Hand-over after the visit: six-axis welding robot arm

The customer builds robots and sells them to welding shops and cell integrators. He wants a floor-mounted six-axis arm for laser welding with filler wire, 300 a year. His buyers weld frames and tanks too long for their present arms.

What it must do:
- Reach 2000 mm from the base's axis to the wrist centre, with a 6 kg payload at the tool flange.
- Swing at least 280° about the base, to serve a station on either side. The three main axes must reach 130°/s.
- Carry the welding equipment. The head (2.2 kg) bolts on by four M6 on a 30 mm square, with two 6 mm locating holes 37 mm apart. The seam sensor (0.9 kg) has two M5 28 mm apart and locating holes 56 mm apart. The wire drive (3.4 kg) has four M6 at 90 × 100 mm. A full 15 kg S300 spool to EN ISO 544 rides along too.

What it must fit:
- A 500 mm square floor plate.
- The maker's cabinet, which stands apart and has six 200 V motor outputs of up to 2 kW each, and 24 V.
- A 250 kg shop hoist: at most 210 kg with its equipment, without wire. Once lifted off and put back, it must find its taught points within 0.5 mm at full reach.

What it must survive:
- Spatter and grinding dust.
- A stop or power cut, without the arm dropping.
- A main axis running past its travel, with a repair on site and no main part lost.
- Worn wrist cables, which the user must be able to change without cutting or soldering.

The maker has lathes, machining centres, grinding, sheet-metal work, welding, printing and a paint line. Outside suppliers do forging, moulding, extrusion, all kinds of casting, gear cutting, spinning and heat treatment.

---

**The shoulder at full stretch sets the drives**

The worst static case is the arm level and straight, with its head and 6 kg at the flange. I estimate 810 N m at the shoulder (J2) from the arm and its equipment. The payload adds 6 × 9.81 × 1.94 m = 114 N m, so I count on about 930.

The base axis (J1) carries no weight in its direction of turning, only inertia. I estimate 133 kg m² at full reach.

**Dividing up 2000 mm**

J2 stands 170 mm in front of J1 and 525 mm high. The lower arm is 850 mm long. The forearm's roll axis (J4) runs 220 mm above the elbow (J3), with the wrist centre 955 mm ahead. That gives 170 + 850 + √(955² + 220²) = 2000 mm.

The full spool could ride at the elbow, close to the wire drive. There its 15 kg would add 15 × 9.81 × 0.85 = 125 N m at J2, and 1055 N m is more than the J2 motor holds. So the spool hangs on the turret, and only the wire drive rides at the elbow.

The lower arm could be a fork round the elbow. A single arm on one side leaves the other free for the J2 motor, its plugs and the spool. The price is a sideways moment: about 67 kg beyond the elbow, 206 mm off the arm's middle, makes 135 N m.

**Cast links, and why aluminium**

Most links are hollow, with bored seats. At 300 a year I have them sand cast in A356, heat treated to T6 and machined. Die casting can't form the closed hollows with steel cores. Iron for base and turret would add an estimated 60 kg and bring the robot to about 248 kg, against 210 allowed.

The lower arm is 80 mm thick and about 172 mm deep at mid-span, with 10 mm walls. Its section modulus there is about 185 cm³, so J2's peak of 1960 N m makes 11 MPa against a yield of 165. Strength to spare here is stiffness at the tool.

**Six drives**

All motors are bought 200 V servos with brakes and absolute encoders, the largest of 1.5 kW. J1 to J3 have cycloidal reducers, whose own bearings carry the links. J4 to J6 have hollow strain-wave reducers.

- J1: 7.16 N m × 121 × 0.8 gives 690 N m. The peak of 1225 N m reaches 168°/s in 2.93 / (1225 / 133) = 0.32 s, the motor's own inertia left out.
- J2: 9.55 × 119 × 0.85 = 966 N m from the motor, but the reducer is rated at 784. Its nine M10 screws at 40 kN hold 9 × 40 × 0.15 × 50 mm = 2700 N m by friction, above the 1960 peak.
- J3: the reducer limits it to 412 N m. Forearm, wrist, equipment and payload ask about 250 with the forearm level.
- J4: 1.27 × 60 × 0.7 = 53 N m. With the wrist bent square, payload and head ask about 17, and the forearm's offset about 13.
- J5: (0.48 × 1.25 − 0.1) × 80 × 0.75 = 30 N m, for about the same 17.
- J6: rated at 12.5 N m. Head and sensor, 5 kg with their mounts and less than 0.1 m off the axis, ask under 5.

**A cranked forearm for the wrist drives**

With the J6 motor on the wrist itself, its cables would bend through all of J5's ±130°. Concentric shafts from the elbow would fill the hollow of J4, which I want for cables. So both 150 W motors lie in a hump of the forearm, 320 and 370 mm behind J5, and drive by toothed belts.

J6's drive passes through J5's reducer on a 12 mm shaft in a 16 mm hollow, then over mitre and spur gears. It turns when J5 does, and the controller must correct for that. The forearm lies beside the J4 line, so the sensor's cables come out straight.

**Stops that bend first**

J1, J2 and J3 each have a soft steel pin with a urethane buffer, which a cast lug meets 2° past the travel. S355 bar over 16 mm thick yields at 345 MPa, so the 22 mm neck folds at 22³/6 × 345 MPa = 612 N m. A leaning pin bears on the lug's near edge, 35 mm above the neck's root, so that is 17.5 kN. J2's drive pushes with at most 1960 / 0.126 = 15.6 kN, so alone it may leave a slight set but can't fold the pin. The weight of a stretched arm can add up to 7.4 kN, and then the pin folds. J2's pin must hold both, 23 kN, and still fold before a casting breaks; its boss, lug and buffer have to be worked out for that. A bent pin lifts out by hand; J1's comes out through a plugged window in the turret's deck.

**Cables through six axes**

At J1 the harness twists between two clamps 460 mm apart: 160° over that length is 350° a metre, only 3% within what robot cable for 360° a metre takes, so its life is to be tested. At J2 and J3 it rolls in free loops, whose radius I estimate at 100 mm or more.

The wrist's cables part from the harness at a coupler in the wire drive's box and run through J4 in a fixed tube. Their 10 mm plugs pass the forearm's 20 mm port, and the sensor's 19 mm plugs pass the tube's 26 mm mouth. With the forearm unbolted, the whole set should come out uncut.

**Smaller pieces**

The flat covers and the wire drive's tray and box are laser-cut sheet steel, bent where needed. The spur gears are case-hardened 16MnCr5 and the wrist shafts 42CrMo4. The head's bracket is 7.94 mm aluminium plate, with two pins at each joint so that a changed head returns to its place.

**Assembly and service**

The J1 reducer and motor are built on their own housing and lowered into the base. Turret, J2 drive, lower arm and the elbow built on the bench follow, then sleeve, forearm and wrist. The J5 belt goes on before J6's pulley, and the J6 belt last. Motor plates slide in slots to tension the belts.

The J1 motor comes out downward, with the robot hoisted. Standing it on the turret would be handier, but the J2 motor, the harness and the spool take that room. Before anyone reaches under the robot, its foot must be bolted to an open stand, with the spool off, the arm folded as for lifting and the slings left on. The stand is a welded service tool and no part of the robot: 1000 mm square and 500 mm high, with a 390 mm hole in its 10 mm steel top for the motor and the base's cover. Folded, the robot has its centre of mass within 40 mm of J1. Without the motor it takes 180 × 9.81 × 0.46 = 812 N m to tip it, or 378 N at the top of the wire drive's box, 2.15 m up. On a stand no wider than the foot, 146 N would do. Two 12 mm dowel holes in the sole, 503 mm apart, put the robot back. With 0.03 mm of play in each, they let the wrist move by 2 × 0.03 × 2000 / 503 = 0.24 mm.

**Check against the brief**

- Reach 2000 mm: met.
- 6 kg payload: to be measured at full level stretch, where the J2 motor's 966 N m is only 4% above my estimate of 930. The motor's effective torque over a working cycle has to be worked out; if it's above the rating, J2 needs a bigger motor. The J2 reducer is 19% over its rating there and ages about 1.8 times as fast. But that rating is for life, usually 6000 hours at 15 rpm, and the reducer takes 1960 N m at peak. At 930 it lasts 6000 × 60 × 15 / 1.8 = 3 million turns, or 50,000 hours at one turn a minute.
- Swing of 280°: met, 320°.
- Main axes at 130°/s: met by the motors' speeds, 148°/s at the slowest. To lift the stretched arm at 130°/s, J2's 1.5 kW motor must briefly give 930 × 2.27 / 0.85 = 2.5 kW; its torque curve has to show that.
- Welding equipment and full spool: met for the mounts, with screws at 30 × 30, 28 and 90 × 100 mm. The laser's fibre, the gas and water leads and the wire's conduit are fitted in the user's cell.
- 210 kg: met by estimate, 188 kg. Weigh the first one.
- 500 mm plate: met for the foot, 436 mm square. The connector box, 16 mm above the plate, overhangs its rear edge by about 80 mm with its sockets; the customer has yet to agree.
- Cabinet: met for the motors' ratings, none above 1.5 kW. Whether its 2 kW output can briefly give J2's 2.5 kW is to be checked.
- Return within 0.5 mm: to be tested; I expect up to 0.25 from the dowels. Dirt of 0.1 mm under the foot's front edge would tip it about the rear one and add 0.1 × (2000 + 218) / 436 = 0.51, so it must seat clean.
- No drop at a stop: every axis has a brake, but J2's must hold 930 / 119 = 7.8 N m, and its rating is still to be checked; to be tested loaded.
- Overrun of a main axis: missed at J2, where drive and weight together fold the pin. Not shown at J1 and J3: J1's 133 × 2.93² / 2 = 571 J would fold its pin by 571 / 612 = 0.93 rad, or 53°, even with the drive off. All three stops have to be worked out for impact before release, then tested at full speed and reach, J2 with its new pin.
- Wrist cables changed uncut: shown for the plugs only. The sensor cables' coils, 44 mm across, must be drawn out to pass the 26 mm mouth, which is to be tried. Their life is to be tested.
- Spatter and dust: to be tested, once the sensor's cables have a sleeve. The cover of the J4 belt laps 8 mm past the lower corner of the motor's bay; cut to the width of the wire drive's tray, it would leave a gap of about 2 mm there.

Weak spots I accept: changing the J1 motor needs a hoist and the stand. J4 to J6 have only the controller's limits. The J3 cable loop stands out beside the elbow. Not accepted: the sensor's two cables cross the wrist in the open, and need a spatter-proof sleeve that isn't in the model yet.

I haven't yet drawn the stronger J2 pin or the sensor cables' sleeve into the model that follows. Both hold up the release, and so do the impact sums for all three stops.

design.py (build123d, millimetres) builds the pieces and their assembly, and ends with product, the parts list, where each made piece names the folder of its shop programs. Its other words: bodies: what moves as one, the first standing still; joins: how the copies of a body hold; joints: a tree, each at 0 in the pose drawn; stops: copies that meet at the end of a range; couples: gears, screws, belts and cables; cables: drawn only; order: each copy with the way it comes from, and how far; show: about six seconds of the product at work; stands: false if it is held, hung or bolted down; mounted: what a wall, door or bench holds; carries: the load of its use; yearly: how many are made in a year; spec: the ratings, loads, sizes and flows of such a product; drives: what moves each axis; tools: tool points with their payload. Part 1 of 6:

FILE: design.py
"""Six-axis welding robot, 6 kg payload, 2000 mm reach, dressed for laser welding.

The arm reaches toward -y and +x is its left. Each link is drawn in its own frame.
Points across an axis are (y, z) for X, (x, z) for Y and (x, y) for Z.
"""

from collections import namedtuple
from dataclasses import dataclass
from functools import cache
from math import acos, asin, atan2, cos, degrees, hypot, pi, radians, sin, sqrt, tan

from build123d import *


# ---------------------------------------------------------------- ways of drawing

WAYS = {sign + axis: Vector(way) * (1 if sign == "+" else -1) for sign in "+-" for axis, way in zip("XYZ", ((1, 0, 0), (0, 1, 0), (0, 0, 1)))}
PITCH = {3: 0.5, 4: 0.7, 5: 0.8, 6: 1.0, 8: 1.25, 10: 1.5, 12: 1.75}
CLEAR = {3: 3.4, 4: 4.5, 5: 5.5, 6: 6.6, 8: 9.0, 10: 11.0, 12: 13.5}
DRILL_POINT = 0.3  # height of a 118 degree point, in diameters
SLIP = 0.04  # comes off spigots and sliding shafts
WIDE_SLIP = 0.12  # play of the large spigots in milled castings
TIGHT = 0.01  # interference of bearing seats and dowels
DRAFT, BLEND = 1.0, 4
STOCK = 3  # left on cast faces that are machined
MARK, MARK_DEPTH = 6.35, 3  # the slots of the zero marks
CUT, KEEP, APART = Mode.SUBTRACT, Mode.INTERSECT, Mode.PRIVATE


def polar(radius, angle, centre=(0, 0)):
    return centre[0] + radius * cos(radians(angle)), centre[1] + radius * sin(radians(angle))


def circle_of(pcd, angles, centre=(0, 0)):
    return [polar(pcd / 2, angle, centre) for angle in angles]


def evenly(count, first=0):
    return [first + 360 * k / count for k in range(count)]


def grid(us, vs):
    return [(u, v) for u in us for v in vs]


def along(angle, run, side=0, centre=(0, 0)):
    """The point so far along a slanted line, and so far to its left."""
    return polar(side, angle + 90, polar(run, angle, centre))


def point(way, level, at=(0, 0)):
    u, v = at
    return Vector({"X": (level, u, v), "Y": (u, level, v), "Z": (u, v, level)}[way[-1]])


def stand(way, level=0, at=(0, 0), turn=0):
    """The place of a part whose own z points that way."""
    return Plane(point(way, level, at), WAYS["+Y" if way[1] == "X" else "+X"], WAYS[way]).location * Rot(0, 0, turn)


def seen(place, points, axis):
    """A placed part's hole pattern, as points across the axis."""
    spots = [tuple((place * Pos(*p)).position) for p in points]
    return [tuple(round(c, 4) for c, name in zip(spot, "XYZ") if name != axis) for spot in spots]


def outline(corners):
    """A sketch through corners (u, v), or (u, v, radius) where they are rounded."""
    turning = sum(a[0] * b[1] - a[1] * b[0] for a, b in zip(corners, [*corners[1:], corners[0]]))
    with BuildSketch() as sketch:
        Polygon(*[corner[:2] for corner in corners[:: 1 if turning > 0 else -1]], align=None)
        for u, v, *radius in corners:
            if radius and radius[0]:
                fillet(sketch.vertices().sort_by_distance((u, v))[0], radius[0])
    return sketch.sketch


def panel(us, vs, radius=0):
    return outline([(us[0], vs[0], radius), (us[1], vs[0], radius), (us[1], vs[1], radius), (us[0], vs[1], radius)])


def slanted(angle, runs, sides, radius=0, centre=(0, 0)):
    return Pos(*centre) * Rot(0, 0, angle) * panel(runs, sides, radius)


def disc(d, at=(0, 0)):
    with BuildSketch() as sketch:
        with Locations(at):
            Circle(d / 2)
    return sketch.sketch


def oval(length, width):
    with BuildSketch() as sketch:
        SlotOverall(length, width)
    return sketch.sketch


def strip(line, thickness, radius):
    """The section of a sheet that is bent along the line and lies to its left."""
    runs = [(Vector(b) - Vector(a)).normalized() for a, b in zip(line, line[1:])]
    lefts = [Vector(-run.Y, run.X) for run in runs]
    near, far = [], []
    for k, corner in enumerate(line):
        a, b = lefts[max(k - 1, 0)], lefts[min(k, len(lefts) - 1)]
        across, turn = Vector(corner) + (a + b) * (thickness / (1 + a.dot(b))), a.cross(b).Z
        radii = (0, 0) if abs(turn) < 1e-9 else (radius + thickness, radius)[:: 1 if turn > 0 else -1]
        near.append((*corner, radii[0]))
        far.append((across.X, across.Y, radii[1]))
    return outline(near + far[::-1])


def pad(axis, sketch, start, end, draft=0, edge=0, mode=Mode.ADD):
    """Extrudes a sketch between two levels of an axis; edge rounds the far end."""
    way = WAYS[("+" if end > start else "-") + axis]
    plane = {"X": Plane.YZ, "Y": Plane.XZ, "Z": Plane.XY}[axis]
    faces = [Pos(point(axis, start)) * (plane * face) for face in sketch.faces()]
    faces = [face if face.normal_at().dot(way) > 0 else -face for face in faces]
    solids = extrude(faces, abs(end - start), dir=way, taper=draft, mode=APART).solids()
    if edge:
        solids = [solid.fillet(edge, solid.faces().sort_by(Axis((0, 0, 0), way))[-1].edges()) for solid in solids]
    return solids[0] if mode == APART else add(solids, mode=mode)


def pad_both(axis, sketch, low, high, draft=DRAFT, edge=0):
    """A cast lump that straddles the parting at level 0."""
    pad(axis, sketch, 0, high, draft, edge)
    pad(axis, sketch, 0, low, draft, edge)


def block(xs, ys, zs, radius=0, mode=Mode.ADD):
    solid = Solid.make_box(xs[1] - xs[0], ys[1] - ys[0], zs[1] - zs[0], Plane((xs[0], ys[0], zs[0])))
    solid = solid.fillet(radius, solid.edges()) if radius else solid
    return solid if mode == APART else add(solid, mode=mode)


def rod(axis, d, start, end, at=(0, 0), mode=Mode.ADD):
    solid = Solid.make_cylinder(d / 2, abs(end - start), Plane(stand("+" + axis, min(start, end), at)))
    return solid if mode == APART else add(solid, mode=mode)


def turned(axis, section, at=(0, 0), mode=Mode.ADD):
    """Revolves a section of corners (diameter, level), or (diameter, level, radius)."""
    place = Plane(stand("+" + axis, 0, at))
    face = Plane(place.origin, place.x_dir, -place.y_dir) * outline([(d / 2, *rest) for d, *rest in section])
    solid = revolve(face, Axis(place.origin, place.z_dir), mode=APART).solid()
    return solid if mode == APART else add(solid, mode=mode)


def blend(body, radius, where):
    """Rounds the seam that the last lump has made with the body; where picks its edges by their middles."""
    fillet([edge for edge in body.edges(Select.NEW) if where(edge @ 0.5)], radius)


@dataclass
class Holes:
    """Holes made from one side. level is their mouth; spot is (diameter, height) of a counterbore above it."""

    way: str
    level: float
    at: list
    d: float
    depth: float
    kind: str = "drilled"
    through: bool = False
    spot: tuple = ()
    fine: float = 0
    runout: float = 3  # pitches drilled beyond a blind thread

    @property
    def pitch(self):
        return self.fine or PITCH[self.d]

    @property
    def drill(self):
        return {"drilled": lambda: self.d, "reamed": lambda: round(self.d - 0.2, 1), "tapped": lambda: round(self.d - self.pitch + 0.01, 1)}[self.kind]()

    @property
    def drilled_depth(self):
        return self.depth if self.through or self.kind == "drilled" else self.depth + (self.runout * self.pitch if self.kind == "tapped" else 1)

    def tools(self):
        section = [(0, 0.5), (self.d, 0.5)] if not self.spot else [(0, self.spot[1]), self.spot, (self.spot[0], 0), (self.d, 0)]
        if self.through:
            section += [(self.d, -self.depth - 0.5), (0, -self.depth - 0.5)]
        else:
            step = [] if self.kind == "drilled" else [(self.drill, -self.depth), (self.drill, -self.drilled_depth)]
            section += [(self.d, -self.depth), *step, (0, -self.drilled_depth - DRILL_POINT * self.drill)]
        tool = turned("Z", section, mode=APART)
        return [stand(self.way, self.level, at) * tool for at in self.at]

    def threads(self):
        mouths = [point(self.way, self.level, at) for at in self.at] * (self.kind == "tapped")
        return [{"male": False, "d": self.d, "pitch": self.pitch, "from": list(p), "to": list(p - WAYS[self.way] * self.depth)} for p in mouths]


@dataclass
class Bore:
    """A round seat from its mouth at level down to floor, with a lead-in chamfer; rise clears the stock above it."""

    way: str
    level: float
    floor: float
    d: float
    at: tuple = (0, 0)
    lead: float = 0.5
    rise: float = 0

    def tools(self):
        depth, mouth = abs(self.level - self.floor), self.d + 2 * self.lead
        top = [(0, self.rise), (mouth, self.rise)] if self.rise else [(0, 0)]
        side = [(mouth, 0), (self.d, -self.lead)] if self.lead else [] if self.rise else [(self.d, 0)]
        return [stand(self.way, self.level, self.at) * turned("Z", [*top, *side, (self.d, -depth), (0, -depth)], mode=APART)]


@dataclass
class Skim:
    """A milled face at level: all that stands on it within the sketch is taken off."""

    way: str
    level: float
    sketch: Sketch
    rise: float = 12

    def tools(self):
        return [pad(self.way[1], self.sketch, self.level, self.level + self.rise * (1 if self.way[0] == "+" else -1), mode=APART)]


@dataclass
class Mark:
    """Half of an axis's zero mark: a radial slot in the face at level. At zero a gauge key slides into both halves"""

    way: str
    level: float
    radii: tuple
    angle: float
    centre: tuple = (0, 0)

    @property
    def line(self):
        return [polar(radius, self.angle, self.centre) for radius in self.radii]

    @property
    def floor(self):
        return self.level - MARK_DEPTH * (1 if self.way[0] == "+" else -1)

    def tools(self):
        with BuildSketch() as slot:
            with Locations(polar(sum(self.radii) / 2, self.angle, self.centre)):
                SlotCenterToCenter(self.radii[0] - self.radii[1], MARK, rotation=self.angle)
        return Skim(self.way, self.floor, slot.sketch, MARK_DEPTH + 1).tools()


def machine(*features):
    add([tool for feature in features for tool in feature.tools()], mode=CUT)


def tapped(way, level, at, d, depth, **more):
    return Holes(way, level, at, d, depth, "tapped", **more)


def clearance(way, level, at, screw, depth, **more):
    return Holes(way, level, at, CLEAR[screw], depth, through=True, **more)


def reamed(way, level, at, d, depth, **more):
    return Holes(way, level, at, d, depth, "reamed", **more)


# ---------------------------------------------------------------- axes and pose

SHOULDER_OUT, SHOULDER_HEIGHT = 170, 525
LOWER_ARM, ELBOW_RISE, FOREARM = 850, 220, 955  # reach: 170 + 850 + hypot(955, 220) = 2000
POSE = {"J1": 0, "J2": -20, "J3": 13.5, "J4": 4, "J5": 13, "J6": -5}
TRAVEL = {"J1": (-160, 160), "J2": (-90, 150), "J3": (-100, 75), "J4": (-190, 190), "J5": (-130, 130), "J6": (-360, 360)}
MARK_ANGLES = {"J1": 270, "J2": 225, "J3": 0, "J4": 180, "J5": 0, "J6": 270}

J2_AT, J3_AT, J4_AT, J5_AT = (-SHOULDER_OUT, SHOULDER_HEIGHT), (0, LOWER_ARM), (0, ELBOW_RISE), (-FOREARM, 0)
BASE = Location()
TURRET = BASE * Rot(0, 0, POSE["J1"])
ARM = TURRET * Pos(0, *J2_AT) * Rot(POSE["J2"], 0, 0)
ELBOW = ARM * Pos(0, *J3_AT) * Rot(POSE["J3"], 0, 0)
ROLL = ELBOW * Pos(0, 0, ELBOW_RISE) * Rot(0, POSE["J4"], 0)
WRIST = ROLL * Pos(0, *J5_AT) * Rot(POSE["J5"], 0, 0)
FLANGE = WRIST * Rot(0, POSE["J6"], 0)

# ---------------------------------------------------------------- bought drives

Servo = namedtuple("Servo", "frame length ear pilot pilot_h pcd screw shaft shaft_l cap cap_l grams")
SERVO_1500 = Servo(130, 190, 15, 110, 6, 145, 8, 22, 36, 92, 40, 9300)
SERVO_1500_SHORT = SERVO_1500._replace(length=163, grams=7400)  # wound for 2000 rpm
SERVO_850 = SERVO_1500._replace(length=175, grams=7700)
SERVO_400 = Servo(60, 130, 7, 50, 3, 70, 4, 14, 28, 58, 32, 1600)
SERVO_150 = Servo(40, 120, 5, 30, 2.5, 46, 4, 8, 25, 38, 22, 800)
PLUG_APART, PLUG_HEIGHT, PLUG_LENGTH = 17, 22, 36
# Pads on a motor's face: where each lies (x, z), its side and its top. J3 has a terminal cover, the power socket and the encoder's; J4 has two sunk M12 sockets.
Pad = namedtuple("Pad", "at side top")
J3_PADS, J4_PADS, J4_SOCKET = (Pad((0, -39), 34, 68), Pad((0, -86), 42, 68), Pad((0, -152), 30, 52)), (Pad((11, -72), 18, 30), Pad((0, -114), 18, 30)), (12, 8)
# Keys of the motor shafts to DIN 6885 (h9, in the hubs' JS9 keyways), by the shaft's diameter: width, height above the shaft, and from where to where
MotorKey = namedtuple("MotorKey", "width proud span")
MOTOR_KEYS = {22: MotorKey(6, 2.5, (12, 34)), 14: MotorKey(5, 2, (6, 26)), 8: MotorKey(3, 1.2, (8, 24))}

# Two-stage cycloidal units; z = 0 is the case's mounting face, the output faces +z
Cycloid = namedtuple("Cycloid", "od flange pilot pilot_h body body_h out out_h bore case_pcd case_count case_screw out_pcd out_spread out_screw ratio grams")
RV_100C = Cycloid(250, 22, 199, 20, 199, 37, 176, 50, 58, 233, 8, 10, 116, (-18, 18), 12, 36.75, 19500)
RV_189 = Cycloid(189, 20, 160, 20, 156, 48, 128, 54, 26, 174, 12, 8, 100, (-26, 0, 26), 10, 119, 9300)
RV_42N = Cycloid(159, 20, 130, 16, 130, 43, 104, 49, 26, 145, 12, 6, 80, (-20, 20), 10, 126, 6300)
RV_GROUPS, RV_DOWEL_ANGLE, RV_DOWEL, RV_THREAD = (90, 210, 330), 270, 8, 26
RV_PILOT_DEPTH = 3  # of the output, in the link that it carries
RV_INPUT_FACE, RV_INPUT_PILOT, RV_INPUT_PCD = -29, 72, 86  # the hollow input of the J1 unit
RV_END_SCREW_SEAT = 10
RV_VENT = circle_of(RV_100C.out_pcd, [30])  # the grease port through the J1 output
GREASE_OUTLET = [(0, -74)]  # beside the flange of the J2 and J3 motors

# Hollow strain-wave units with crossed-roller outputs; z = 0 is the output face
SW32_OD, SW32_RING, SW32_PILOT, SW32_LENGTH, SW32_HEAD_SEAT = 160, 28, 118, 48, 10
SW32_OUT_PCD, SW32_FIX_PCD, SW32_SOCKET = 150, 100, (39, 54)
SW32_OUT_ANGLES, SW32_DOWEL, SW20_DOWEL = (57, 79, 101, 123, 237, 270, 303), circle_of(SW32_OUT_PCD, [180]), [(0, 18)]
SW20_OD, SW20_BODY, SW20_OUT, SW20_OUT_BORE, SW20_FLANGE, SW20_INPUT_FACE = 98, 76, 68, 22, (26, 34), 40
SW20_CASE_PCD, SW20_OUT_PCD, SW20_INPUT_PCD, SW20_INPUT_PILOT, SW20_HOLLOW = 88, 55, 30, 22, 16
J4_RATIO, J5_RATIO, J6_RATIO = 50, 80, 50


def servo_holes(servo):
    return circle_of(servo.pcd, evenly(2 if servo.frame == 40 else 4, 45))


def rv_case_holes(unit):
    return circle_of(unit.case_pcd, evenly(unit.case_count, 180 / unit.case_count))


def rv_out_holes(unit):
    return circle_of(unit.out_pcd, [group + step for group in RV_GROUPS for step in unit.out_spread])


def rv_dowel(unit):
    return circle_of(unit.out_pcd, [RV_DOWEL_ANGLE])


RV_INPUT_HOLES = circle_of(RV_INPUT_PCD, evenly(6))
SW32_OUT_HOLES, SW32_FIX_HOLES = circle_of(SW32_OUT_PCD, SW32_OUT_ANGLES), circle_of(SW32_FIX_PCD, evenly(8, 22.5))
SW20_CASE_HOLES, SW20_INPUT_HOLES = circle_of(SW20_CASE_PCD, evenly(8, 22.5)), circle_of(SW20_INPUT_PCD, evenly(4, 45))

# Gears and HTD 5M belts
Gear = namedtuple("Gear", "module teeth backlash")
J1_PINION, J1_GEAR, J6_PINION, J6_GEAR, MITRE = Gear(2, 23, 0.1), Gear(2, 76, 0.1), Gear(1, 36, 0.06), Gear(1, 42, 0.06), Gear(1, 20, 0.12)
BELT_PITCH, BELT_LINE, BELT_WIDTH, BELT_BACK, GROOVE, GROOVE_DEPTH = 5, 0.57, 9, 1.7, 3.175, 2.2
PULLEY_FACE, PULLEY_RIM, PULLEY_RIM_H = 11, 1.2, 2.7
J4_MOTOR_TEETH, J4_SHAFT_TEETH, WRIST_TEETH, J5_TEETH, J6_TEETH = 35, 42, 24, 30, 28
KEY, KEY_LENGTH, KEY_SEAT = 3, 6, 1.8  # DIN 6885 on the wrist's 10 mm shafts
BEARINGS = {"6000": (10, 26, 8), "6801": (12, 21, 5), "6809": (45, 58, 7)}
HARD_WASHERS = {10: (10.5, 20, 2), 12: (13, 24, 2.5)}  # ISO 7089, under the screws that carry the arm
CORD, GLAND_DEPTH, GLAND_WIDTH = 2, 1.5, 2.8  # O-rings and their grooves
J1_HARNESS, HARNESS, BRANCH = 38, 32, 24  # the bundle through J1, along the arm, and in each branch at the elbow
TIE_FOOT, TIE_SADDLE, TIE_REACH = 4, 7, 22  # a cable tie on its mount
SHEET, PLATE, THICK_PLATE, GASKET, GASKET_FREE = 1.52, 3.04, 4.76, 1, 1.2


def pulley_od(teeth):
    return teeth * BELT_PITCH / pi - 2 * BELT_LINE


def centres(a, b):
    return a.module * (a.teeth + b.teeth) / 2


# J1, J2 and J3 each have a steel pin in a urethane buffer, which meets a cast lug past either end of the range
# The foot is a slip fit, kept by a washer and a screw, so a bent pin lifts out by hand: at J2 and J3 beside the arm, at J1 through a window in the deck.
STOP_FOOT, STOP_DEPTH, STOP_SUNK, STOP_NECK, STOP_ROOT, STOP_REACH, STOP_LEVER = 32, 48, 2, 22, 2, 51, 37
STOP_BOSS, BUFFER, BUFFER_BORE, BUFFER_H, OVERRUN = (50, 70), 35, 21.4, 18, 2
STOP_LUG, STOP_LUG_PAST = (18, 62), 10  # a lug is a buttress: its thickness at the tip and at the root
KEEPER, KEEPER_OUT, KEEPER_ANGLE = (5.3, 18, 1.5), 23, 60


def stop_faces(pin, radius, sweep):
    """The angles of a pin's two lugs, each with the side on which its metal lies; sweep is how far the pin goes either way, seen from them."""
    gap = OVERRUN + degrees(asin(BUFFER / 2 / radius))
    return [(pin + max(sweep) + gap, 1), (pin + min(sweep) - gap, -1)]


def stop_boss(angle, root, radius, centre=(0, 0)):
    return slanted(angle, (root, radius + STOP_BOSS[0] / 2), (-STOP_BOSS[1] / 2, STOP_BOSS[1] / 2), 20, centre)


def stop_socket(way, mouth, radius, angle, centre=(0, 0)):
    """The socket of a pin, and the tap of its keeper, whose seat is level with the top of the foot."""
    at, sign = polar(radius, angle, centre), 1 if way[0] == "+" else -1
    seat = mouth - sign * STOP_SUNK
    return Bore(way, mouth, seat - sign * STOP_DEPTH, STOP_FOOT, at), tapped(way, seat, [polar(KEEPER_OUT, angle - KEEPER_ANGLE, at)], 5, 10, spot=(KEEPER[1] + 1, STOP_SUNK + 1))


# ---------------------------------------------------------------- base and J1

FOOT, FOOT_R, FOOT_T, FOOT_RELIEF, FOOT_GAP, BASE_PARTING = 436, 45, 22, 4, 124, 16
ANCHOR_FAR, ANCHOR_NEAR, ANCHOR = 185, 145, 14
DATUM_OUT, DATUM, DATUM_DEPTH = 178, 12, 14
DRUM, DRUM_TOP, DRUM_IN, DRUM_BLEND, BASE_TOP = 384, 375, 356, 18, 264
BOX_HALF, BOX_REAR, BOX_TOP, BOX_WALL, BOX_RIM = 124, 298, 262, 9, 15
HATCH_HALF, HATCH_Z = 100, (44, 236)
LEDGE_Z, LEDGE_IN, LEDGE_T, LEDGE_BOSS, HOUSING_OD, HOUSING_PCD = 192, 300, 8, (22, 17), 350, 324
HOUSING_TOP, HOUSING_SEAT, HOUSING_BOSS, J1_SEAT, CHAMBER_FLOOR = 210, 208, 262, 258, 210
J1_MOTOR_AT = (0, -centres(J1_PINION, J1_GEAR))
J1_GEAR_WIDTH, J1_PINION_WIDTH, J1_PINION_LENGTH, J1_PINION_HUB, J1_PINION_ROOM = 16, 17, 28, 34, 56
J1_TUBE, J1_TUBE_BORE, J1_TUBE_COLLAR, J1_TUBE_COLLAR_T, J1_TUBE_END, J1_SEAL = 56, 48, 70, 5, 188, (56, 72, 8)
J1_STOP_RADIUS, J1_STOP_ANGLE, J1_STOP_MOUTH = 149, 67.5, 246
J1_INLET_AT, BASE_CLAMP_AT, BASE_EARTH_AT = polar(64, 140), (0, 202), (70, 104)
CLAMP_HOLES, CLAMP_RISE, BASE_CLAMP_RISE = [(0, -34), (0, 34)], 28, 45
BASE_CLAMP = stand("+Z", BASE_PARTING + BOX_WALL, BASE_CLAMP_AT, 90)
BASE_COVER, BASE_COVER_SEAT, BASE_COVER_HOLES = 382, 7, circle_of(369, evenly(6))
J1_UNIT, J1_MOTOR = stand("+Z", J1_SEAT), stand("+Z", LEDGE_Z, J1_MOTOR_AT)
J1_OUT = J1_SEAT + RV_100C.out_h
J1_GEAR_TOP = J1_SEAT + RV_INPUT_FACE
HOUSING_BOLTS, HOUSING_DOWEL = circle_of(HOUSING_PCD, [a for a in evenly(8) if a != 270]), circle_of(HOUSING_PCD, [202.5])

CONNECTOR_PLATE = (-116, 116), (26, 254)
CONNECTOR_SCREWS = [*grid((-108, 108), (35, 140, 245)), (0, 35), (0, 245)]
# Heavy-duty bulkhead housings: size 24B for the motors and 10B for the encoders, so that neither takes the other's plug
Socket = namedtuple("Socket", "at cut hood flange holes")
SOCKETS = {"power": Socket((0, 85), (112, 35), 120, (140, 43), grid((-65, 65), (-16, 16))), "encoder": Socket((-35, 140), (65, 35), 73, (93, 43), grid((-41.5, 41.5), (-16, 16)))}
AUX_AT, AUX_CUT, AUX_HOLES, EARTH_AT, NIPPLE_AT = (62, 140), 24, grid((-13, 13), (-13, 13)), (86, 100), (-86, 56)
BOARD_AT, BOARD, BOARD_HOLES, STANDOFF = (-40, 202), (80, 50, 1.6), grid((-35, 35), (-20, 20)), 10
CELLS_AT, CELL_TUB, CELL_HOLES, CELL_LID_HOLES = (54, 200), (58, 38, 14), [(0, -26), (0, 26)], [(-35, 0), (35, 0)]  # the battery box opens from outside
PLATE_IN, PLATE_OUT = BOX_REAR + GASKET, BOX_REAR + GASKET + THICK_PLATE

# ---------------------------------------------------------------- turret and J2

SKIRT_Z, DECK_Z, DECK_T, SKIRT_IN, DECK_BOSS, DECK_BOSS_Z, J1_HEAD_SEAT = 266, 312, 14, 352, 212, 332, 329
MARK_HALF, MARK_PROUD, MARK_LOW, MARK_TOP = 20, 12, 250, 300  # the lugs that carry J1's zero mark
TUBE, TUBE_IN, TUBE_MOUTH, JOINT_X, J2_MOTOR_X = 208, 194, 94, -126, -59
J2_MOTOR_TURN, PLUG_BAY_HALF, PLUG_BAY_REACH, TURRET_WALL = 25, 38, 150, 9
NECK_FRONT, NECK_REAR, NECK_BLEND = [(TUBE_MOUTH, -104), (-4, -150), (JOINT_X + 2, -124)], -60, 6
NECK_WINDOW, NECK_WINDOW_END = ((-30, 50), (395, 465)), -105
GUSSET = [(NECK_REAR - 4, DECK_Z), (-16, DECK_Z), (-20, 430), (NECK_REAR - 10, 520)]
POST_AT, POST, POST_TOP, RIB_TOP = (152, -16), 28, 432, 424
REAR_WALL, REAR_WALL_TOP, REAR_LEDGE_TOP = [(124, 114), (56, 172), (-12, 170), (-114, 72)], 490, 412
SPOOL_PAD_X, SPOOL_PAD_Y, SPOOL_PAD_TOP, SPOOL_PAD_T = 135, (26, 112), 396, 22
SPOOL_BOLTS = grid((45, 85), (348, 378))
J2_STOP_RADIUS, J2_STOP_ANGLE, STOP_MOUTH_X, STOP_BACK_X = 126, 279, -109, -52
STOP_WINDOW, STOP_WINDOW_ANGLE, WINDOW_LIP, WINDOW_REBATE = (72, 44), 192, 8, 2  # lies over the J1 pin with J1 at -124.5
CLAMP_AT, CLAMP_Z, CLAMP_ANGLE = (-154, 48), 318, 150
J1_CLAMP_Z, STAY_HALF, STAY_HEAD, STAY_END, STAY_BEND, STAY_HOLES = 393, 20, (42, 10), 90, 7, [(58, 0), (82, 0)]  # the bracket of the clamp over J1
DECK_CLAMP, STAY, STOP_WINDOW_PLACE = stand("+Z", CLAMP_Z, CLAMP_AT, CLAMP_ANGLE), stand("+Z", turn=CLAMP_ANGLE), stand("+Z", 0, polar(J1_STOP_RADIUS, STOP_WINDOW_ANGLE), STOP_WINDOW_ANGLE + 90)
# The robot is lifted without its spool, by three slings, with J2 at -40 and J3 at 75: its centre of mass then lies near (-28, 15), between the eyes, and no eye bears over 85 kg.
EYES_AT, EYE_BOSS, EYE_BOSS_TOP = [(-100, -34), (-88, 140)], 32, 330  # partners of the eye on the post
J2_UNIT, J2_MOTOR = stand("-X", JOINT_X, J2_AT), stand("-X", J2_MOTOR_X, J2_AT, -J2_MOTOR_TURN)

SPOOL_AT, SPOOL, SPOOL_X, SPOOL_BORE, SPOOL_DISH, SPOOL_RIBS = (184, 536), 296, (149, 252), 51, 150, 24  # S300 spool, EN ISO 544
GUARD, GUARD_ARC, GUARD_EDGE, BRACKET_T, BRACKET_BEND = 356, (70, 322), 268, 6.35, 11
GUIDE_ANGLE, GUIDE_REACH, GUIDE_HALF, GUIDE_TIP, GUIDE_EYE = 62, 238, 27, 292, (200, 13)
HUB_HOLES = circle_of(24, evenly(4, 17), SPOOL_AT)
GUARD_X = SPOOL_PAD_X + BRACKET_T

# ---------------------------------------------------------------- lower arm

ARM_OUT, ARM_IN, ARM_EDGE, ARM_WALL, HUB_RIM = -246, -166, 14, 10, JOINT_X - 2
ARM_FRONT_R, ARM_REAR_R = 1000, 1550
Hub = namedtuple("Hub", "at od cup recess head_seat unit turn")
SHOULDER_HUB, ELBOW_HUB = Hub((0, 0), 212, 195, 190, -200, RV_189, 0), Hub(J3_AT, 183, 166, 162, -195, RV_42N, 180)
HUBS = SHOULDER_HUB, ELBOW_HUB
ARM_PORT_HALF, ARM_PORT_DIP, ARM_WINDOW_AT, ARM_WINDOW, ARM_COVER = 36, 7, (74, 410), (56, 200), (88, 232)
ARM_COVER_HOLES = [(ARM_WINDOW_AT[0] + u, ARM_WINDOW_AT[1] + v) for u, v in grid((-36, 36), (-100, 0, 100))]
ARM_CLAMPS_AT, ARM_CLAMP_ANGLES, ARM_EARTH_AT = ((20, 154), (78, 566)), (90, 130), (92, 230)  # the harness runs up the outer face
ARM_CLAMPS = [stand("-X", ARM_OUT, at, -angle) for at, angle in zip(ARM_CLAMPS_AT, ARM_CLAMP_ANGLES)]
J3_STOP_RADIUS, J3_STOP_ANGLE, LUG_TOP, HUB_BLEND = 112, 58, STOP_MOUTH_X + STOP_SUNK - STOP_LEVER, 20
SHOULDER_LUGS, ELBOW_LUGS = stop_faces(J2_STOP_ANGLE, J2_STOP_RADIUS, [-end for end in TRAVEL["J2"]]), stop_faces(J3_STOP_ANGLE, J3_STOP_RADIUS, TRAVEL["J3"])


def hub_place(hub):
    return stand("-X", JOINT_X, hub.at, hub.turn)


# ---------------------------------------------------------------- elbow, J3 and J4

J3_BARREL, J3_MOTOR_X, J4_BARREL, J4_BARREL_IN, ELBOW_FRONT, ELBOW_REAR = 178, -29, 174, 154, -270, -46
CHEST_X, CHEST_Z, CHEST_WALL = (-120, 96), (105, 178), 8  # the wiring box under the J4 barrel
CHEST_WINDOW, CHEST_SLOT = ((-200, -140), (120, 164)), ((-22, 26), (-135, -95))
CHEST_HOLES = ((-231, 144), 40), ((-178, 128), 14)
EAR_X, EAR_FRONT, EAR_Z = 170, -90, (158, 271)
EAR_POCKET, EAR_POCKET_Y = [(80, 119), (96, 119, 6), (153, 157, 5), (80, 157)], (-62, -78)  # the wiring box's core reaches into the ear, which evens its walls
CREST_Y, CREST_HALF, CREST_TOP = ((-175, -158), (-96, -78)), 64, 322
GUSSET_TOE, GUSSET_X = -195, ((-44, -32), (-118, -106))
CHEST_TIE_AT, CHEST_TIE_ANGLE = (-80, 160), 195
J4_MOTOR_AT, BAY_FLOOR, BAY, BAY_WINDOW = (126, 212), -80, ((88, 161.5), (166, 260)), ((93, 159), (180, 244))  # belt 445-5M
BELT_ROOM, BELT_ROOM_FLOOR, J4_BELT_Y = 144, 182, -74
J4_RETAINERS, J4_RETAINER_FACE = circle_of(84, (0, 180), J4_AT), (120, 72)
J4_PLATE, J4_SLOTS, SLOT_PLAY = ((-33, 33), (-46, 46)), grid((-12, 12), (-39.5, 39.5)), 2
BELT_COVER_SCREWS, BAY_LID_SCREWS, BAY_LID_X = [(-68, 186), (-60, 269), (0, 299), (60, 269), (20, 178)], [(120, 264.5), (165.5, 236), (165.5, 186), (120, 161.5)], 102
TRAY_BOLTS, BACK_LEFT, BACK_STEP = grid((-36, 46), (120, 148)), -92, 134
J4_OUT_Y = -302
J4_SHAFT, J4_SHAFT_BORE, J4_SHAFT_FLATS, J4_TUBE, J4_TUBE_WALL, J4_TUBE_Y = 44, 36, 41, 31.75, 1.5, (-313, -43)
# The J4 cable tube is held at both ends: pressed into a turned flange on the dowelled belt cover, and borne by a bush in the sleeve
TUBE_SEAT, TUBE_PRESS, TUBE_PLAY, TUBE_NOSE, TUBE_FLANGE, TUBE_FLANGE_T, TUBE_PILOT = 31, 0.05, 0.2, 16, 60, 10, 40
TUBE_FLANGE_HOLES, BELT_COVER_DOWELS, GUIDE_BUSH, GUIDE_BUSH_SEAT = circle_of(50, evenly(3, 90)), [(-79, 225), (86, 264)], 92, J4_OUT_Y - 5
J3_UNIT, J3_MOTOR = stand("-X", JOINT_X), stand("-X", J3_MOTOR_X, turn=90)
J4_UNIT, J4_MOTOR = stand("-Y", J4_OUT_Y, J4_AT), stand("+Y", BAY_FLOOR, J4_MOTOR_AT)

FEEDER_HALF, FEEDER_Y, FEEDER_Z, FEEDER_BEVEL, SHEET_BEND = 97, (-39, 240), (172, 388), 28, 1.6
FEEDER_PORT, FEEDER_PORT_AT, HOOD_PORT, HOOD_PORT_AT = 112, (20, 250), 40, (34, 208)
TRAY_HALF, TRAY_REAR, TRAY_LEG, TRAY_BEND, TRAY_CORNER = 90, 232, ((-52, 62), 110), 7, 24
TRAY_CLAMP_AT, WING_HALF, WING_PAST = (-220, HOOD_PORT_AT[0]), 46, 14  # a wing of the tray carries the last clamp of the harness
TRAY_CLAMP = stand("+Z", FEEDER_Z[0], TRAY_CLAMP_AT)
BOX_STUD, HOOD_STUD_AT, LID_STUD_AT = 4, (50, 270), (26, 70)  # earth studs
FEEDER_BOLTS, FEEDER_DOWELS = grid((-45, 45), (100, 200)), grid((-45, 45), (150,))
HINGE_X, HINGE_Y, HINGE_LEAF, HINGE_LENGTH, HINGE_T, HINGE_RISE, LID_OPEN = -15, (20, 192), 36, 64, 4, 5, 110
HINGE_HOLES = [(24, -19), (24, 19)]
LATCH_Y, LATCH_Z, LATCH_RIM, LATCH_THROW, LIP_X, LIP_TOP, LIP_Y = (84, 108), (193, 227), 3, 8, 94, 198, (66, 126)
WIRE_INLET, WIRE_HEIGHT = 13, ELBOW_RISE

# ---------------------------------------------------------------- forearm, J5 and J6

SLEEVE_REAR, SLEEVE_FRONT, SLEEVE, SLEEVE_IN, ROLL_FLANGE = (-272, -312), (-495, -530), 104, 88, 172
SLEEVE_RIB, SLEEVE_RIB_HALF, ROLL_PILOT, ROLL_PILOT_H = (69, 62), 22, 128, 2.5
SLEEVE_HEAD_ROOM, HEAD_GROOVE, DRIVER_HOLE = (139, 178), 6, 9  # the screw heads' faces are turned down to these diameters
ROLL_PCD, ROLL_ANGLES, ROLL_FACE, ROLL_HEAD_SEAT, ROLL_HOLE = 142, evenly(10, -115)[:5], -555, -548, 56
LOBE_PCD, LOBE_ANGLES, LOBE_EDGE = 194, (130, 155, 180), 11  # behind the hump the screws come from the rear, outside the sleeve's other flange
ROLL_BOLTS, LOBE_BOLTS, ROLL_DOWEL, ROLL_PORT_AT = circle_of(ROLL_PCD, ROLL_ANGLES), circle_of(LOBE_PCD, LOBE_ANGLES), circle_of(ROLL_PCD, [205]), (-10, 50)
LOBE_SWING = LOBE_PCD + 2 * LOBE_EDGE + 4
ROLL_PORT, INSERT_HOLES = 20, circle_of(10.4, evenly(4, 45))
BEAM, BEAM_ANGLE, BEAM_IN, COVER_X, COVER_OUT, FOREARM_WALL, FOREARM_EDGE = 122, 16, -88, -150, -163, 8, 10
HUMP_X, HUMP_FRONT, HUMP_REAR, HUMP_Z, HAUNCH_X, HAUNCH_LOW, CROTCH_RUN = 20, -684, -550, (35, 159), -40, (-622, -48), 226
BELT_ANGLE, MOTOR_RUNS, MOTOR_SEAT_X = 13.5, {"J5": 320, "J6": 370}, -119  # belts 775-5M and 870-5M
WRIST_PLATE, WRIST_SLOTS = ((-23, 23), (-41, 41)), [(0, -33), (0, 33)]
LEAD_WINDOW, WRIST_SOCKET_AT, WRIST_SOCKET_HOLES = ((-636, -588), (-18, 27)), (-612, 18), [(-31, 0), (31, 0)]
WRIST_PLUGS_AT = grid((-16.5, -5.5, 5.5, 16.5), (0,))
COVER_INSET, COVER_BOSS, SCALLOP, SCALLOP_OUT = 6, 15, 19, 5
# Each screw of the cover, and the way in which its recess opens to the edge
COVER_SEATS = [*[(along(BEAM_ANGLE, run, side * (BEAM / 2 - COVER_INSET), J5_AT), BEAM_ANGLE + 90 * side) for run, side in ((25, 1), (232, 1), (25, -1), (170, -1))],
               ((-612, HUMP_Z[1] - COVER_INSET), 90), ((HUMP_REAR - COVER_INSET, 112), 0), ((HUMP_REAR - COVER_INSET, -12), 0), ((-640, -31), 240)]
COVER_SCREWS, SCALLOPS = [at for at, _ in COVER_SEATS], [polar(SCALLOP_OUT, angle, at) for at, angle in COVER_SEATS]
J5_OUT_X, J6_OUT_Y = -78, -102
J5_BELT_X, J6_BELT_X, MOTOR_PULLEY_LENGTH = -125, -139, 25  # inner ends of the pulleys' teeth
J5_UNIT, J6_UNIT = stand("+X", J5_OUT_X, J5_AT), stand("-Y", J6_OUT_Y)

WRIST_DISC, WRIST_STEP, WRIST_DISC_X, WRIST_HEAD_SEAT = 100, 76, -86.5, -68
RING, RING_REAR, RING_FACE, CAP_FRONT, CAP_PCD, CAP_PILOT, CAP_HEAD_SEAT = 126, -46, -68, -94, 112, 104, -86
BRIDGE_X, BRIDGE_REAR, BRIDGE_HALF = -19, 35, 19
SIDE_X, MITRE_BACK, MITRE_BORE, MITRE_HUB, MITRE_PIN, MITRE_PIN_Z, MITRE_ROOM = -centres(J6_PINION, J6_GEAR), 31, 8, 15, (3, 14), -23, 23
J6_GEAR_WIDTH, J6_FLOOR, J6_SEAL, J6_INPUT_SEAL, SMALL_SHAFT = 8, -52, (22, 32, 5), (38, 48, 5), 10
J6_GEAR_Y = J6_OUT_Y + SW20_INPUT_FACE
SIDE_BEARINGS_Y = -MITRE_BACK - 2 * BEARINGS["6000"][2]
WRIST_BOLTS, CAP_BOLTS = circle_of(SW20_OUT_PCD, (60, 90, 120, 240, 270, 300)), circle_of(CAP_PCD, evenly(8, 22.5))
RETAINERS = circle_of(32, evenly(3, 60), (SIDE_X, 0))
CROSS_TURN, SIDE_TURN = 4, 5  # set the teeth of the wrist's gears in mesh
CROSS, SIDE = stand("+X", SIDE_X, turn=CROSS_TURN), stand("+Y", 0, (SIDE_X, 0), SIDE_TURN)

# Hollow tool flange: 68 mm spigot, six M4 on a 55 mm circle
TOOL_FACE, TOOL_SPIGOT, TOOL_HEAD_SEAT = -112, 68, -107.5
FLANGE_BOLTS, TOOL_BOLTS = circle_of(SW20_OUT_PCD, evenly(6)), circle_of(SW20_OUT_PCD, evenly(6, 30))
ADAPTOR, ADAPTOR_BORE, ADAPTOR_Y, ADAPTOR_HEAD_SEAT, HEAD_PLATE_T = 120, 25, (-95.5, -122), -117.5, 7.94
HEAD_SEAT_Y = ADAPTOR_Y[1] - HEAD_PLATE_T
HEAD_AT, HEAD_BOLTS, BRACKET_BOLTS = (0, -177), grid((-15, 15), (-110, -140)), circle_of(96, (35, 145, 215, 325))
SENSOR_X, SENSOR_Z, SENSOR_T, SENSOR_SHOULDER = (98, 240), (-97, 10), 44, (190, -48)
SENSOR_BOLTS, SENSOR_PLUGS = grid((112,), (-68, -40)), [(175, -163), (175, -141)]
# A dowel and a diamond pin each hold the bracket on the adaptor, and the head and the sensor on the bracket: their play is 0.35 at the nozzle
BRACKET_DOWELS, HEAD_DOWELS, SENSOR_DOWELS, SHORT_DOWEL = grid((-40, 40), (0,)), grid((0,), (-106, -143)), grid((112,), (-82, -26)), (6, 14)
COVER_DOWEL = (4, 10)
# Beside a round dowel or a close pilot, a diamond pin sets the angle on its two lands and lets the holes' distance be 0.1 to 0.2 off
# Each is captive, between the floors of two blind holes or between a floor and its own shoulder; a shank that is wider than its head lies sunk
Diamond = namedtuple("Diamond", "shank shank_l head head_l land grams")
DIAMONDS = {"Bracket diamond pin": Diamond(4, 7.5, 5.97, 7.5, 1, 1.7), "Tray diamond pin": Diamond(4, 4.5, 5.96, 9, 1, 1.6), "Cover diamond pin": Diamond(5, 5.5, 3.94, 4.5, 0.7, 1.1),
            "Output dowel": Diamond(RV_DOWEL, 9.5, 7.98, 10.5, 1.5, 6.2), "Sleeve dowel": Diamond(5, 5.5, 4.98, 8, 1, 1.6)}
BRACKET_DIAMOND, TRAY_DIAMOND, COVER_DIAMOND, OUTPUT_DIAMOND, SLEEVE_DIAMOND = DIAMONDS.values()
DIAMOND_FLANK, DIAMOND_SUNK = 30, 0.5
SHIELD_Z, SHIELD_Y, SHIELD_WING, SHIELD_BEND, SHIELD_SCREWS = (-194, -58), (-176, -131), 22, 3.2, [(-153, -68), (-153, -86)]


# ---------------------------------------------------------------- castings
# Each has a form (its outside, with stock), a room (what the cores leave) and its machined features.


def mark_lug():
    return panel((-MARK_HALF, MARK_HALF), (-DRUM_TOP / 2 - MARK_PROUD, -SKIRT_IN / 2 + 4), 5)


@cache
def base_form():
    with BuildPart() as foot:
        plan = panel((-FOOT / 2, FOOT / 2), (-FOOT / 2, FOOT / 2), FOOT_R)
        pad("Z", plan, BASE_PARTING, FOOT_T, 3, edge=4)
        pad("Z", plan, BASE_PARTING, -STOCK, 3)
        relief = outline([(-FOOT_GAP / 2 - 12, -STOCK - 1), (FOOT_GAP / 2 + 12, -STOCK - 1), (FOOT_GAP / 2, FOOT_RELIEF), (-FOOT_GAP / 2, FOOT_RELIEF)])
        for axis in "XY":
            pad(axis, relief, -FOOT, FOOT, mode=CUT)
    with BuildPart() as form:
        toe = DRUM + 2 * DRUM_BLEND + 2
        turned("Z", [(0, BASE_PARTING), (toe, BASE_PARTING), (toe, FOOT_T), (DRUM, FOOT_T, DRUM_BLEND), (DRUM_TOP, BASE_TOP + STOCK), (0, BASE_TOP + STOCK)])
        pad("Z", panel((-BOX_HALF, BOX_HALF), (0, BOX_REAR + STOCK + 5), 7), BASE_PARTING, BOX_TOP, DRAFT, edge=2.5)
        blend(form, BLEND, lambda at: at.Z > FOOT_T + 1)
        pad("Z", mark_lug(), BASE_TOP + STOCK, MARK_LOW, 2, edge=3)
        blend(form, BLEND, lambda at: at.Z < BASE_TOP)
        add(foot.part)
        block((-FOOT, FOOT), (BOX_REAR + STOCK, FOOT), (0, BASE_TOP), mode=CUT)
    return form.part


@cache
def base_room():
    """Inside of the drum and of the connector box"""
    with BuildPart() as room:
        block((BOX_WALL + 2 - BOX_HALF, BOX_HALF - BOX_WALL - 2), (100, BOX_REAR - BOX_RIM), (BASE_PARTING + BOX_WALL, BOX_TOP - BOX_WALL), 6)
        rod("Z", DRUM - 4, 0, BASE_TOP, mode=CUT)
        seat, under = LEDGE_Z + STOCK, LEDGE_Z - LEDGE_T
        turned("Z", [(0, -STOCK), (DRUM_IN, -STOCK), (DRUM_IN, under, 4), (LEDGE_IN, under, 3), (LEDGE_IN, seat), (HOUSING_OD - 2 * STOCK, seat),
                     (HOUSING_OD - 2 * STOCK, HOUSING_SEAT - 4), (DRUM_IN, HOUSING_SEAT - 4), (DRUM_IN, BASE_TOP + STOCK), (0, BASE_TOP + STOCK)])
        for at in HOUSING_BOLTS + HOUSING_DOWEL:
            rod("Z", LEDGE_BOSS[0], LEDGE_Z - LEDGE_BOSS[1], seat, at, CUT)
        reach = SERVO_1500.frame / 2 + 5
        pad("Z", outline([(-reach, 0), (-reach, J1_MOTOR_AT[1] - reach, 19), (reach, J1_MOTOR_AT[1] - reach, 19), (reach, 0)]), under - 20, seat + 1)
        pad("Y", panel((-HATCH_HALF, HATCH_HALF), (HATCH_Z[0], under - 30), 12), 100, DRUM / 2 + 10)
        pad("Y", panel((-HATCH_HALF, HATCH_HALF), HATCH_Z, 12), BOX_REAR - BOX_RIM - 10, BOX_REAR + 10)
    return room.part


BASE_SOLE = Skim("-Z", 0, disc(2 * FOOT))
BASE_ANCHORS = Holes("-Z", 0, [*grid((-ANCHOR_FAR, ANCHOR_FAR), (-ANCHOR_NEAR, ANCHOR_NEAR)), *grid((-ANCHOR_NEAR, ANCHOR_NEAR), (-ANCHOR_FAR, ANCHOR_FAR))], ANCHOR, FOOT_T, through=True)
BASE_DATUMS = reamed("-Z", 0, [(-DATUM_OUT, -DATUM_OUT), (DATUM_OUT, DATUM_OUT)], DATUM, DATUM_DEPTH)
BASE_RIM = Skim("+Z", BASE_TOP, disc(DRUM + 20))
BASE_SEAT = Bore("+Z", HOUSING_SEAT - 4, LEDGE_Z, HOUSING_OD, lead=1)
BASE_TAPS = tapped("+Z", LEDGE_Z, HOUSING_BOLTS, 10, LEDGE_BOSS[1], through=True)
BASE_DOWEL = reamed("+Z", LEDGE_Z, HOUSING_DOWEL, 8 - TIGHT, 12)
BASE_HATCH = Skim("+Y", BOX_REAR, panel((-FOOT, FOOT), (-10, BASE_TOP)))
BASE_HATCH_TAPS = tapped("+Y", BOX_REAR, CONNECTOR_SCREWS, 5, 9.5)
BASE_RECESS = Bore("-Z", 0, BASE_COVER_SEAT, BASE_COVER + 2, lead=0)
BASE_COVER_TAPS = tapped("-Z", BASE_COVER_SEAT, BASE_COVER_HOLES, 5, 11)
BASE_CLAMP_HOLES = clearance("-Z", BASE_PARTING, seen(BASE_CLAMP, CLAMP_HOLES, "Z"), 5, BOX_WALL, spot=(10, BASE_PARTING - FOOT_RELIEF + 1))
BASE_MARK = Mark("+Z", BASE_TOP, (DRUM_TOP / 2 + MARK_PROUD + 6, DRUM_TOP / 2 - 2), MARK_ANGLES["J1"])


@cache
def make_base():
    with BuildPart() as base:
        add(base_form())
        add(base_room(), mode=CUT)
        machine(BASE_SOLE, BASE_ANCHORS, BASE_DATUMS, BASE_RIM, BASE_SEAT, BASE_TAPS, BASE_DOWEL, BASE_HATCH, BASE_HATCH_TAPS, BASE_RECESS, BASE_COVER_TAPS, BASE_CLAMP_HOLES, BASE_MARK)
    return base.part


@cache
def gear_housing_form():
    """Carries the J1 reducer and, under it, the motor"""
    low, top = LEDGE_Z - STOCK, J1_SEAT + STOCK
    with BuildPart() as form:
        turned("Z", [(0, low), (HOUSING_OD + 2 * STOCK + 1, low), (HOUSING_OD + 2 * STOCK, HOUSING_TOP), (HOUSING_BOSS + 2, HOUSING_TOP, 6), (HOUSING_BOSS, top), (0, top)])
        pad("Z", disc(J1_PINION_ROOM + 24, J1_MOTOR_AT), HOUSING_TOP - 1, J1_SEAT - 10, 2, edge=6)
        turned("Z", [(0, CHAMBER_FLOOR + STOCK), (RV_100C.pilot - 2 * STOCK - 4, CHAMBER_FLOOR + STOCK, 4), (RV_100C.pilot - 2 * STOCK, top), (0, top)], mode=CUT)
        pad("Z", stop_boss(J1_STOP_ANGLE, HOUSING_BOSS / 2 - 28, J1_STOP_RADIUS), HOUSING_TOP - 1, J1_STOP_MOUTH, DRAFT)
    return form.part


HOUSING_SOLE = Skim("-Z", LEDGE_Z, disc(DRUM))
HOUSING_MOTOR = Bore("-Z", LEDGE_Z, LEDGE_Z + SERVO_1500.pilot_h + 1, SERVO_1500.pilot, J1_MOTOR_AT, lead=2.8)  # the O-ring lies in the chamfer
HOUSING_PINION = Bore("-Z", HOUSING_MOTOR.floor, J1_SEAT - RV_100C.pilot_h - 1, J1_PINION_ROOM, J1_MOTOR_AT, lead=0)
HOUSING_MOTOR_TAPS = tapped("-Z", LEDGE_Z, seen(J1_MOTOR, servo_holes(SERVO_1500), "Z"), 8, 12, runout=2)

HOUSING_PLUG = tapped("-Z", LEDGE_Z, [J1_INLET_AT], 10, CHAMBER_FLOOR + STOCK - LEDGE_Z, through=True, fine=1)
HOUSING_FACE = Skim("+Z", J1_SEAT, disc(DRUM))
HOUSING_PILOT = Bore("+Z", J1_SEAT, CHAMBER_FLOOR, RV_100C.pilot + WIDE_SLIP - SLIP, lead=1)
HOUSING_SEAL = Bore("+Z", CHAMBER_FLOOR, CHAMBER_FLOOR - J1_SEAL[2], J1_SEAL[1])
HOUSING_WAY = Bore("+Z", HOUSING_SEAL.floor, LEDGE_Z - 0.5, J1_TUBE + 6, lead=0)
HOUSING_TAPS = tapped("+Z", J1_SEAT, rv_case_holes(RV_100C), RV_100C.case_screw, 21)
HOUSING_STOP, HOUSING_KEEPER = stop_socket("+Z", J1_STOP_MOUTH, J1_STOP_RADIUS, J1_STOP_ANGLE)
HOUSING_EARTH_TAP = tapped("-Z", LEDGE_Z, [BASE_EARTH_AT], 6, 10.5)
HOUSING_HOLES = clearance("+Z", HOUSING_SEAT, HOUSING_BOLTS, 10, HOUSING_SEAT - LEDGE_Z, spot=(22, 4))
HOUSING_DOWEL_HOLE = reamed("+Z", HOUSING_TOP, HOUSING_DOWEL, 8.02, HOUSING_TOP - LEDGE_Z, through=True)


@cache
def make_gear_housing():
    with BuildPart() as housing:
        add(gear_housing_form())
        rod("Z", HOUSING_OD - 2 * WIDE_SLIP, 0, SHOULDER_HEIGHT, mode=KEEP)
        machine(HOUSING_SOLE, HOUSING_MOTOR, HOUSING_PINION, HOUSING_MOTOR_TAPS, HOUSING_PLUG, HOUSING_FACE, HOUSING_PILOT, HOUSING_SEAL, HOUSING_WAY,
                HOUSING_TAPS, HOUSING_STOP, HOUSING_KEEPER, HOUSING_EARTH_TAP, HOUSING_HOLES, HOUSING_DOWEL_HOLE)
    return housing.part


def plug_bay(grow=0):
    return slanted(J2_MOTOR_TURN - 90, (0, PLUG_BAY_REACH + grow), (-PLUG_BAY_HALF - grow, PLUG_BAY_HALF + grow), 16 + grow, J2_AT)


def neck_plan(inset=0):
    (x0, y0), (x1, y1), (x2, y2) = NECK_FRONT
    with BuildSketch() as plan:
        with BuildLine():
            ThreePointArc((x0 - inset, y0 + inset), (x1, y1 + inset), (x2 + inset, y2 + inset))
            Polyline((x2 + inset, y2 + inset), (x2 + inset, 0), (x0 - inset, 0), (x0 - inset, y0 + inset))
        make_face()
    return plan.sketch


J2_STOP_BOSS = stop_boss(J2_STOP_ANGLE, TUBE / 2 - 24, J2_STOP_RADIUS, J2_AT)


@cache
def turret_form():
    low = SKIRT_Z - STOCK
    with BuildPart() as neck:
        pad("Z", neck_plan(), DECK_Z - 1, SHOULDER_HEIGHT)
        pad("X", outline([(-TUBE, DECK_Z - 1), (NECK_REAR, DECK_Z - 1), (J2_AT[0] + TUBE / 2 - 0.5, SHOULDER_HEIGHT), (-TUBE, SHOULDER_HEIGHT)]), -TUBE, TUBE, mode=KEEP)
    with BuildPart() as gusset:
        pad("X", outline(GUSSET), 0, TUBE_MOUTH)
        pad("Y", outline([(TUBE_MOUTH - 16, DECK_Z), (TUBE_MOUTH, DECK_Z), (TUBE_MOUTH, SHOULDER_HEIGHT), (TUBE_MOUTH - 10, SHOULDER_HEIGHT)]), -TUBE, 0, mode=KEEP)
    with BuildPart() as form:
        turned("Z", [(0, low), (DRUM_TOP + 1, low), (DRUM_TOP - 1, DECK_Z, 4), (DECK_BOSS + 8, DECK_Z, 5), (DECK_BOSS - 16, DECK_BOSS_Z, 6), (0, DECK_BOSS_Z)])
        pad("Z", mark_lug(), low, MARK_TOP, 2, edge=3)
        blend(form, BLEND, lambda at: at.Z > SKIRT_Z)
        add(neck.part)
        blend(form, NECK_BLEND, lambda at: at.Y < NECK_FRONT[2][1])
        add(gusset.part)
        rod("X", TUBE, JOINT_X - STOCK, TUBE_MOUTH, J2_AT)
        pad("X", plug_bay(TURRET_WALL), J2_MOTOR_X - 12, TUBE_MOUTH)
        blend(form, NECK_BLEND, lambda at: STOP_BACK_X < at.X < TUBE_MOUTH - 1 and at.Z < NECK_WINDOW[1][0])
        pad("X", J2_STOP_BOSS, STOP_MOUTH_X, STOP_BACK_X)
        pad("Z", panel((TUBE_MOUTH - 8, POST_AT[0]), (POST_AT[1] - 11, POST_AT[1] + 5)), DECK_Z - 1, RIB_TOP, DRAFT)
        blend(form, BLEND, lambda at: at.Y < POST_AT[1] - 10 and at.X > TUBE_MOUTH - 1)
        pad("Z", disc(POST + 2, POST_AT), DECK_Z - 1, POST_TOP + STOCK, DRAFT)
        blend(form, BLEND, lambda at: at.Z < RIB_TOP - 1)
        pad("Z", strip(REAR_WALL, 15, 30), DECK_Z - 1, REAR_WALL_TOP, DRAFT)
        pad("Z", Pos(0, -9) * strip(REAR_WALL[1:], 15, 30), DECK_Z - 1, REAR_LEDGE_TOP, DRAFT)
        pad("Z", panel((SPOOL_PAD_X - SPOOL_PAD_T, SPOOL_PAD_X + STOCK + 1), SPOOL_PAD_Y, 5), DECK_Z - 1, SPOOL_PAD_TOP, DRAFT)
        for at in seen(DECK_CLAMP, CLAMP_HOLES, "Z"):
            pad("Z", disc(20, at), DECK_Z - 1, CLAMP_Z + 2, 5)
        for at in EYES_AT:
            pad("Z", disc(EYE_BOSS, at), DECK_Z - 1, EYE_BOSS_TOP + 2, 5)
    return form.part


@cache
def turret_skirt_room():
    """Under the deck, with the lug that meets the J1 buffer"""
    with BuildPart() as room:
        under, crown = DECK_Z - DECK_T, J1_OUT - RV_PILOT_DEPTH - STOCK
        turned("Z", [(0, SKIRT_Z - STOCK), (SKIRT_IN, SKIRT_Z - STOCK), (SKIRT_IN - 2, under, 5), (RV_100C.out + 4, under), (RV_100C.out, crown), (0, crown)])
        (first, _), (last, _) = stop_faces(J1_STOP_ANGLE, J1_STOP_RADIUS, TRAVEL["J1"])
        inner, outer = J1_STOP_RADIUS - BUFFER / 2, DRUM / 2
        pad("Z", outline([polar(inner, first), polar(outer, first), polar(outer, last), polar(inner, last)]), DECK_Z, J1_STOP_MOUTH - STOP_SUNK + STOP_LEVER, mode=CUT)
    return room.part


@cache
def turret_tube_room():
    """The motor's tube, the bay for its plugs and the hollow neck."""
    floor, pad_face = J2_MOTOR_X - STOCK, J2_MOTOR_X + STOCK
    with BuildPart() as room:
        pad("Z", neck_plan(TURRET_WALL + 2), DECK_BOSS_Z - 4, SHOULDER_HEIGHT - TUBE / 2 - 12)
        block((-TUBE, TUBE), (NECK_REAR - 14, 10), (0, SHOULDER_HEIGHT), mode=CUT)
        pad("X", plug_bay(), floor, TUBE_MOUTH)
        pad("X", J2_STOP_BOSS, STOP_MOUTH_X, STOP_BACK_X, mode=CUT)
        pad("Y", panel(*NECK_WINDOW, 12), NECK_WINDOW_END, NECK_REAR + 2)
        rod("X", TUBE_IN, floor, TUBE_MOUTH, J2_AT)
        rod("X", 166, floor - 1, pad_face, J2_AT, mode=CUT)
        seat, step = JOINT_X + RV_189.pilot_h - 2, J2_MOTOR_X - 14
        turned("X", [(0, JOINT_X - STOCK), (RV_189.pilot - 2 * STOCK, JOINT_X - STOCK), (RV_189.pilot - 2 * STOCK, seat), (140, seat), (122, step, 4), (SERVO_1500.pilot - 2 * STOCK, step),
                     (SERVO_1500.pilot - 2 * STOCK, pad_face + 1), (0, pad_face + 1)], J2_AT)
    return room.part


TURRET_SOLE = Skim("-Z", SKIRT_Z, disc(FOOT))
TURRET_CROWN = Bore("-Z", DECK_Z - DECK_T, J1_OUT - RV_PILOT_DEPTH, RV_100C.out + 10, lead=0)
TURRET_PILOT = Bore("-Z", TURRET_CROWN.floor, J1_OUT, RV_100C.out + WIDE_SLIP - SLIP)
TURRET_COLLAR = Bore("-Z", J1_OUT, J1_OUT + J1_TUBE_COLLAR_T + 0.2, J1_TUBE_COLLAR)
TURRET_WAY = Bore("-Z", TURRET_COLLAR.floor, DECK_BOSS_Z + 0.5, J1_TUBE_BORE + 6, lead=0)
TURRET_DOWEL = reamed("-Z", J1_OUT, rv_dowel(RV_100C), RV_DOWEL + 0.02, 12)
TURRET_HOLES = clearance("+Z", J1_HEAD_SEAT, rv_out_holes(RV_100C), 12, J1_HEAD_SEAT - J1_OUT, spot=(26, 5))
TURRET_VENT = tapped("+Z", J1_HEAD_SEAT, RV_VENT, 10, J1_HEAD_SEAT - J1_OUT, through=True, spot=(20, 5), fine=1)
TURRET_VENT_SEAT = Bore("-Z", J1_OUT, J1_OUT + GLAND_DEPTH, 15, RV_VENT[0], lead=0)
TURRET_POST = Skim("+Z", POST_TOP, disc(POST + 10, POST_AT))
TURRET_EYE_TAP = tapped("+Z", POST_TOP, [POST_AT], 10, 20)
TURRET_LOW_EYE_TAPS = tapped("+Z", EYE_BOSS_TOP, EYES_AT, 10, 20, spot=(30, 4))
TURRET_CLAMP_TAPS = tapped("+Z", CLAMP_Z, seen(DECK_CLAMP, CLAMP_HOLES, "Z"), 5, 10, spot=(24, 4))
TURRET_STAY_TAPS = tapped("+Z", DECK_BOSS_Z, seen(STAY, STAY_HOLES, "Z"), 5, 10)
TURRET_WINDOW = Skim("-Z", DECK_Z + 0.5, STOP_WINDOW_PLACE * oval(*STOP_WINDOW), DECK_T + 3)
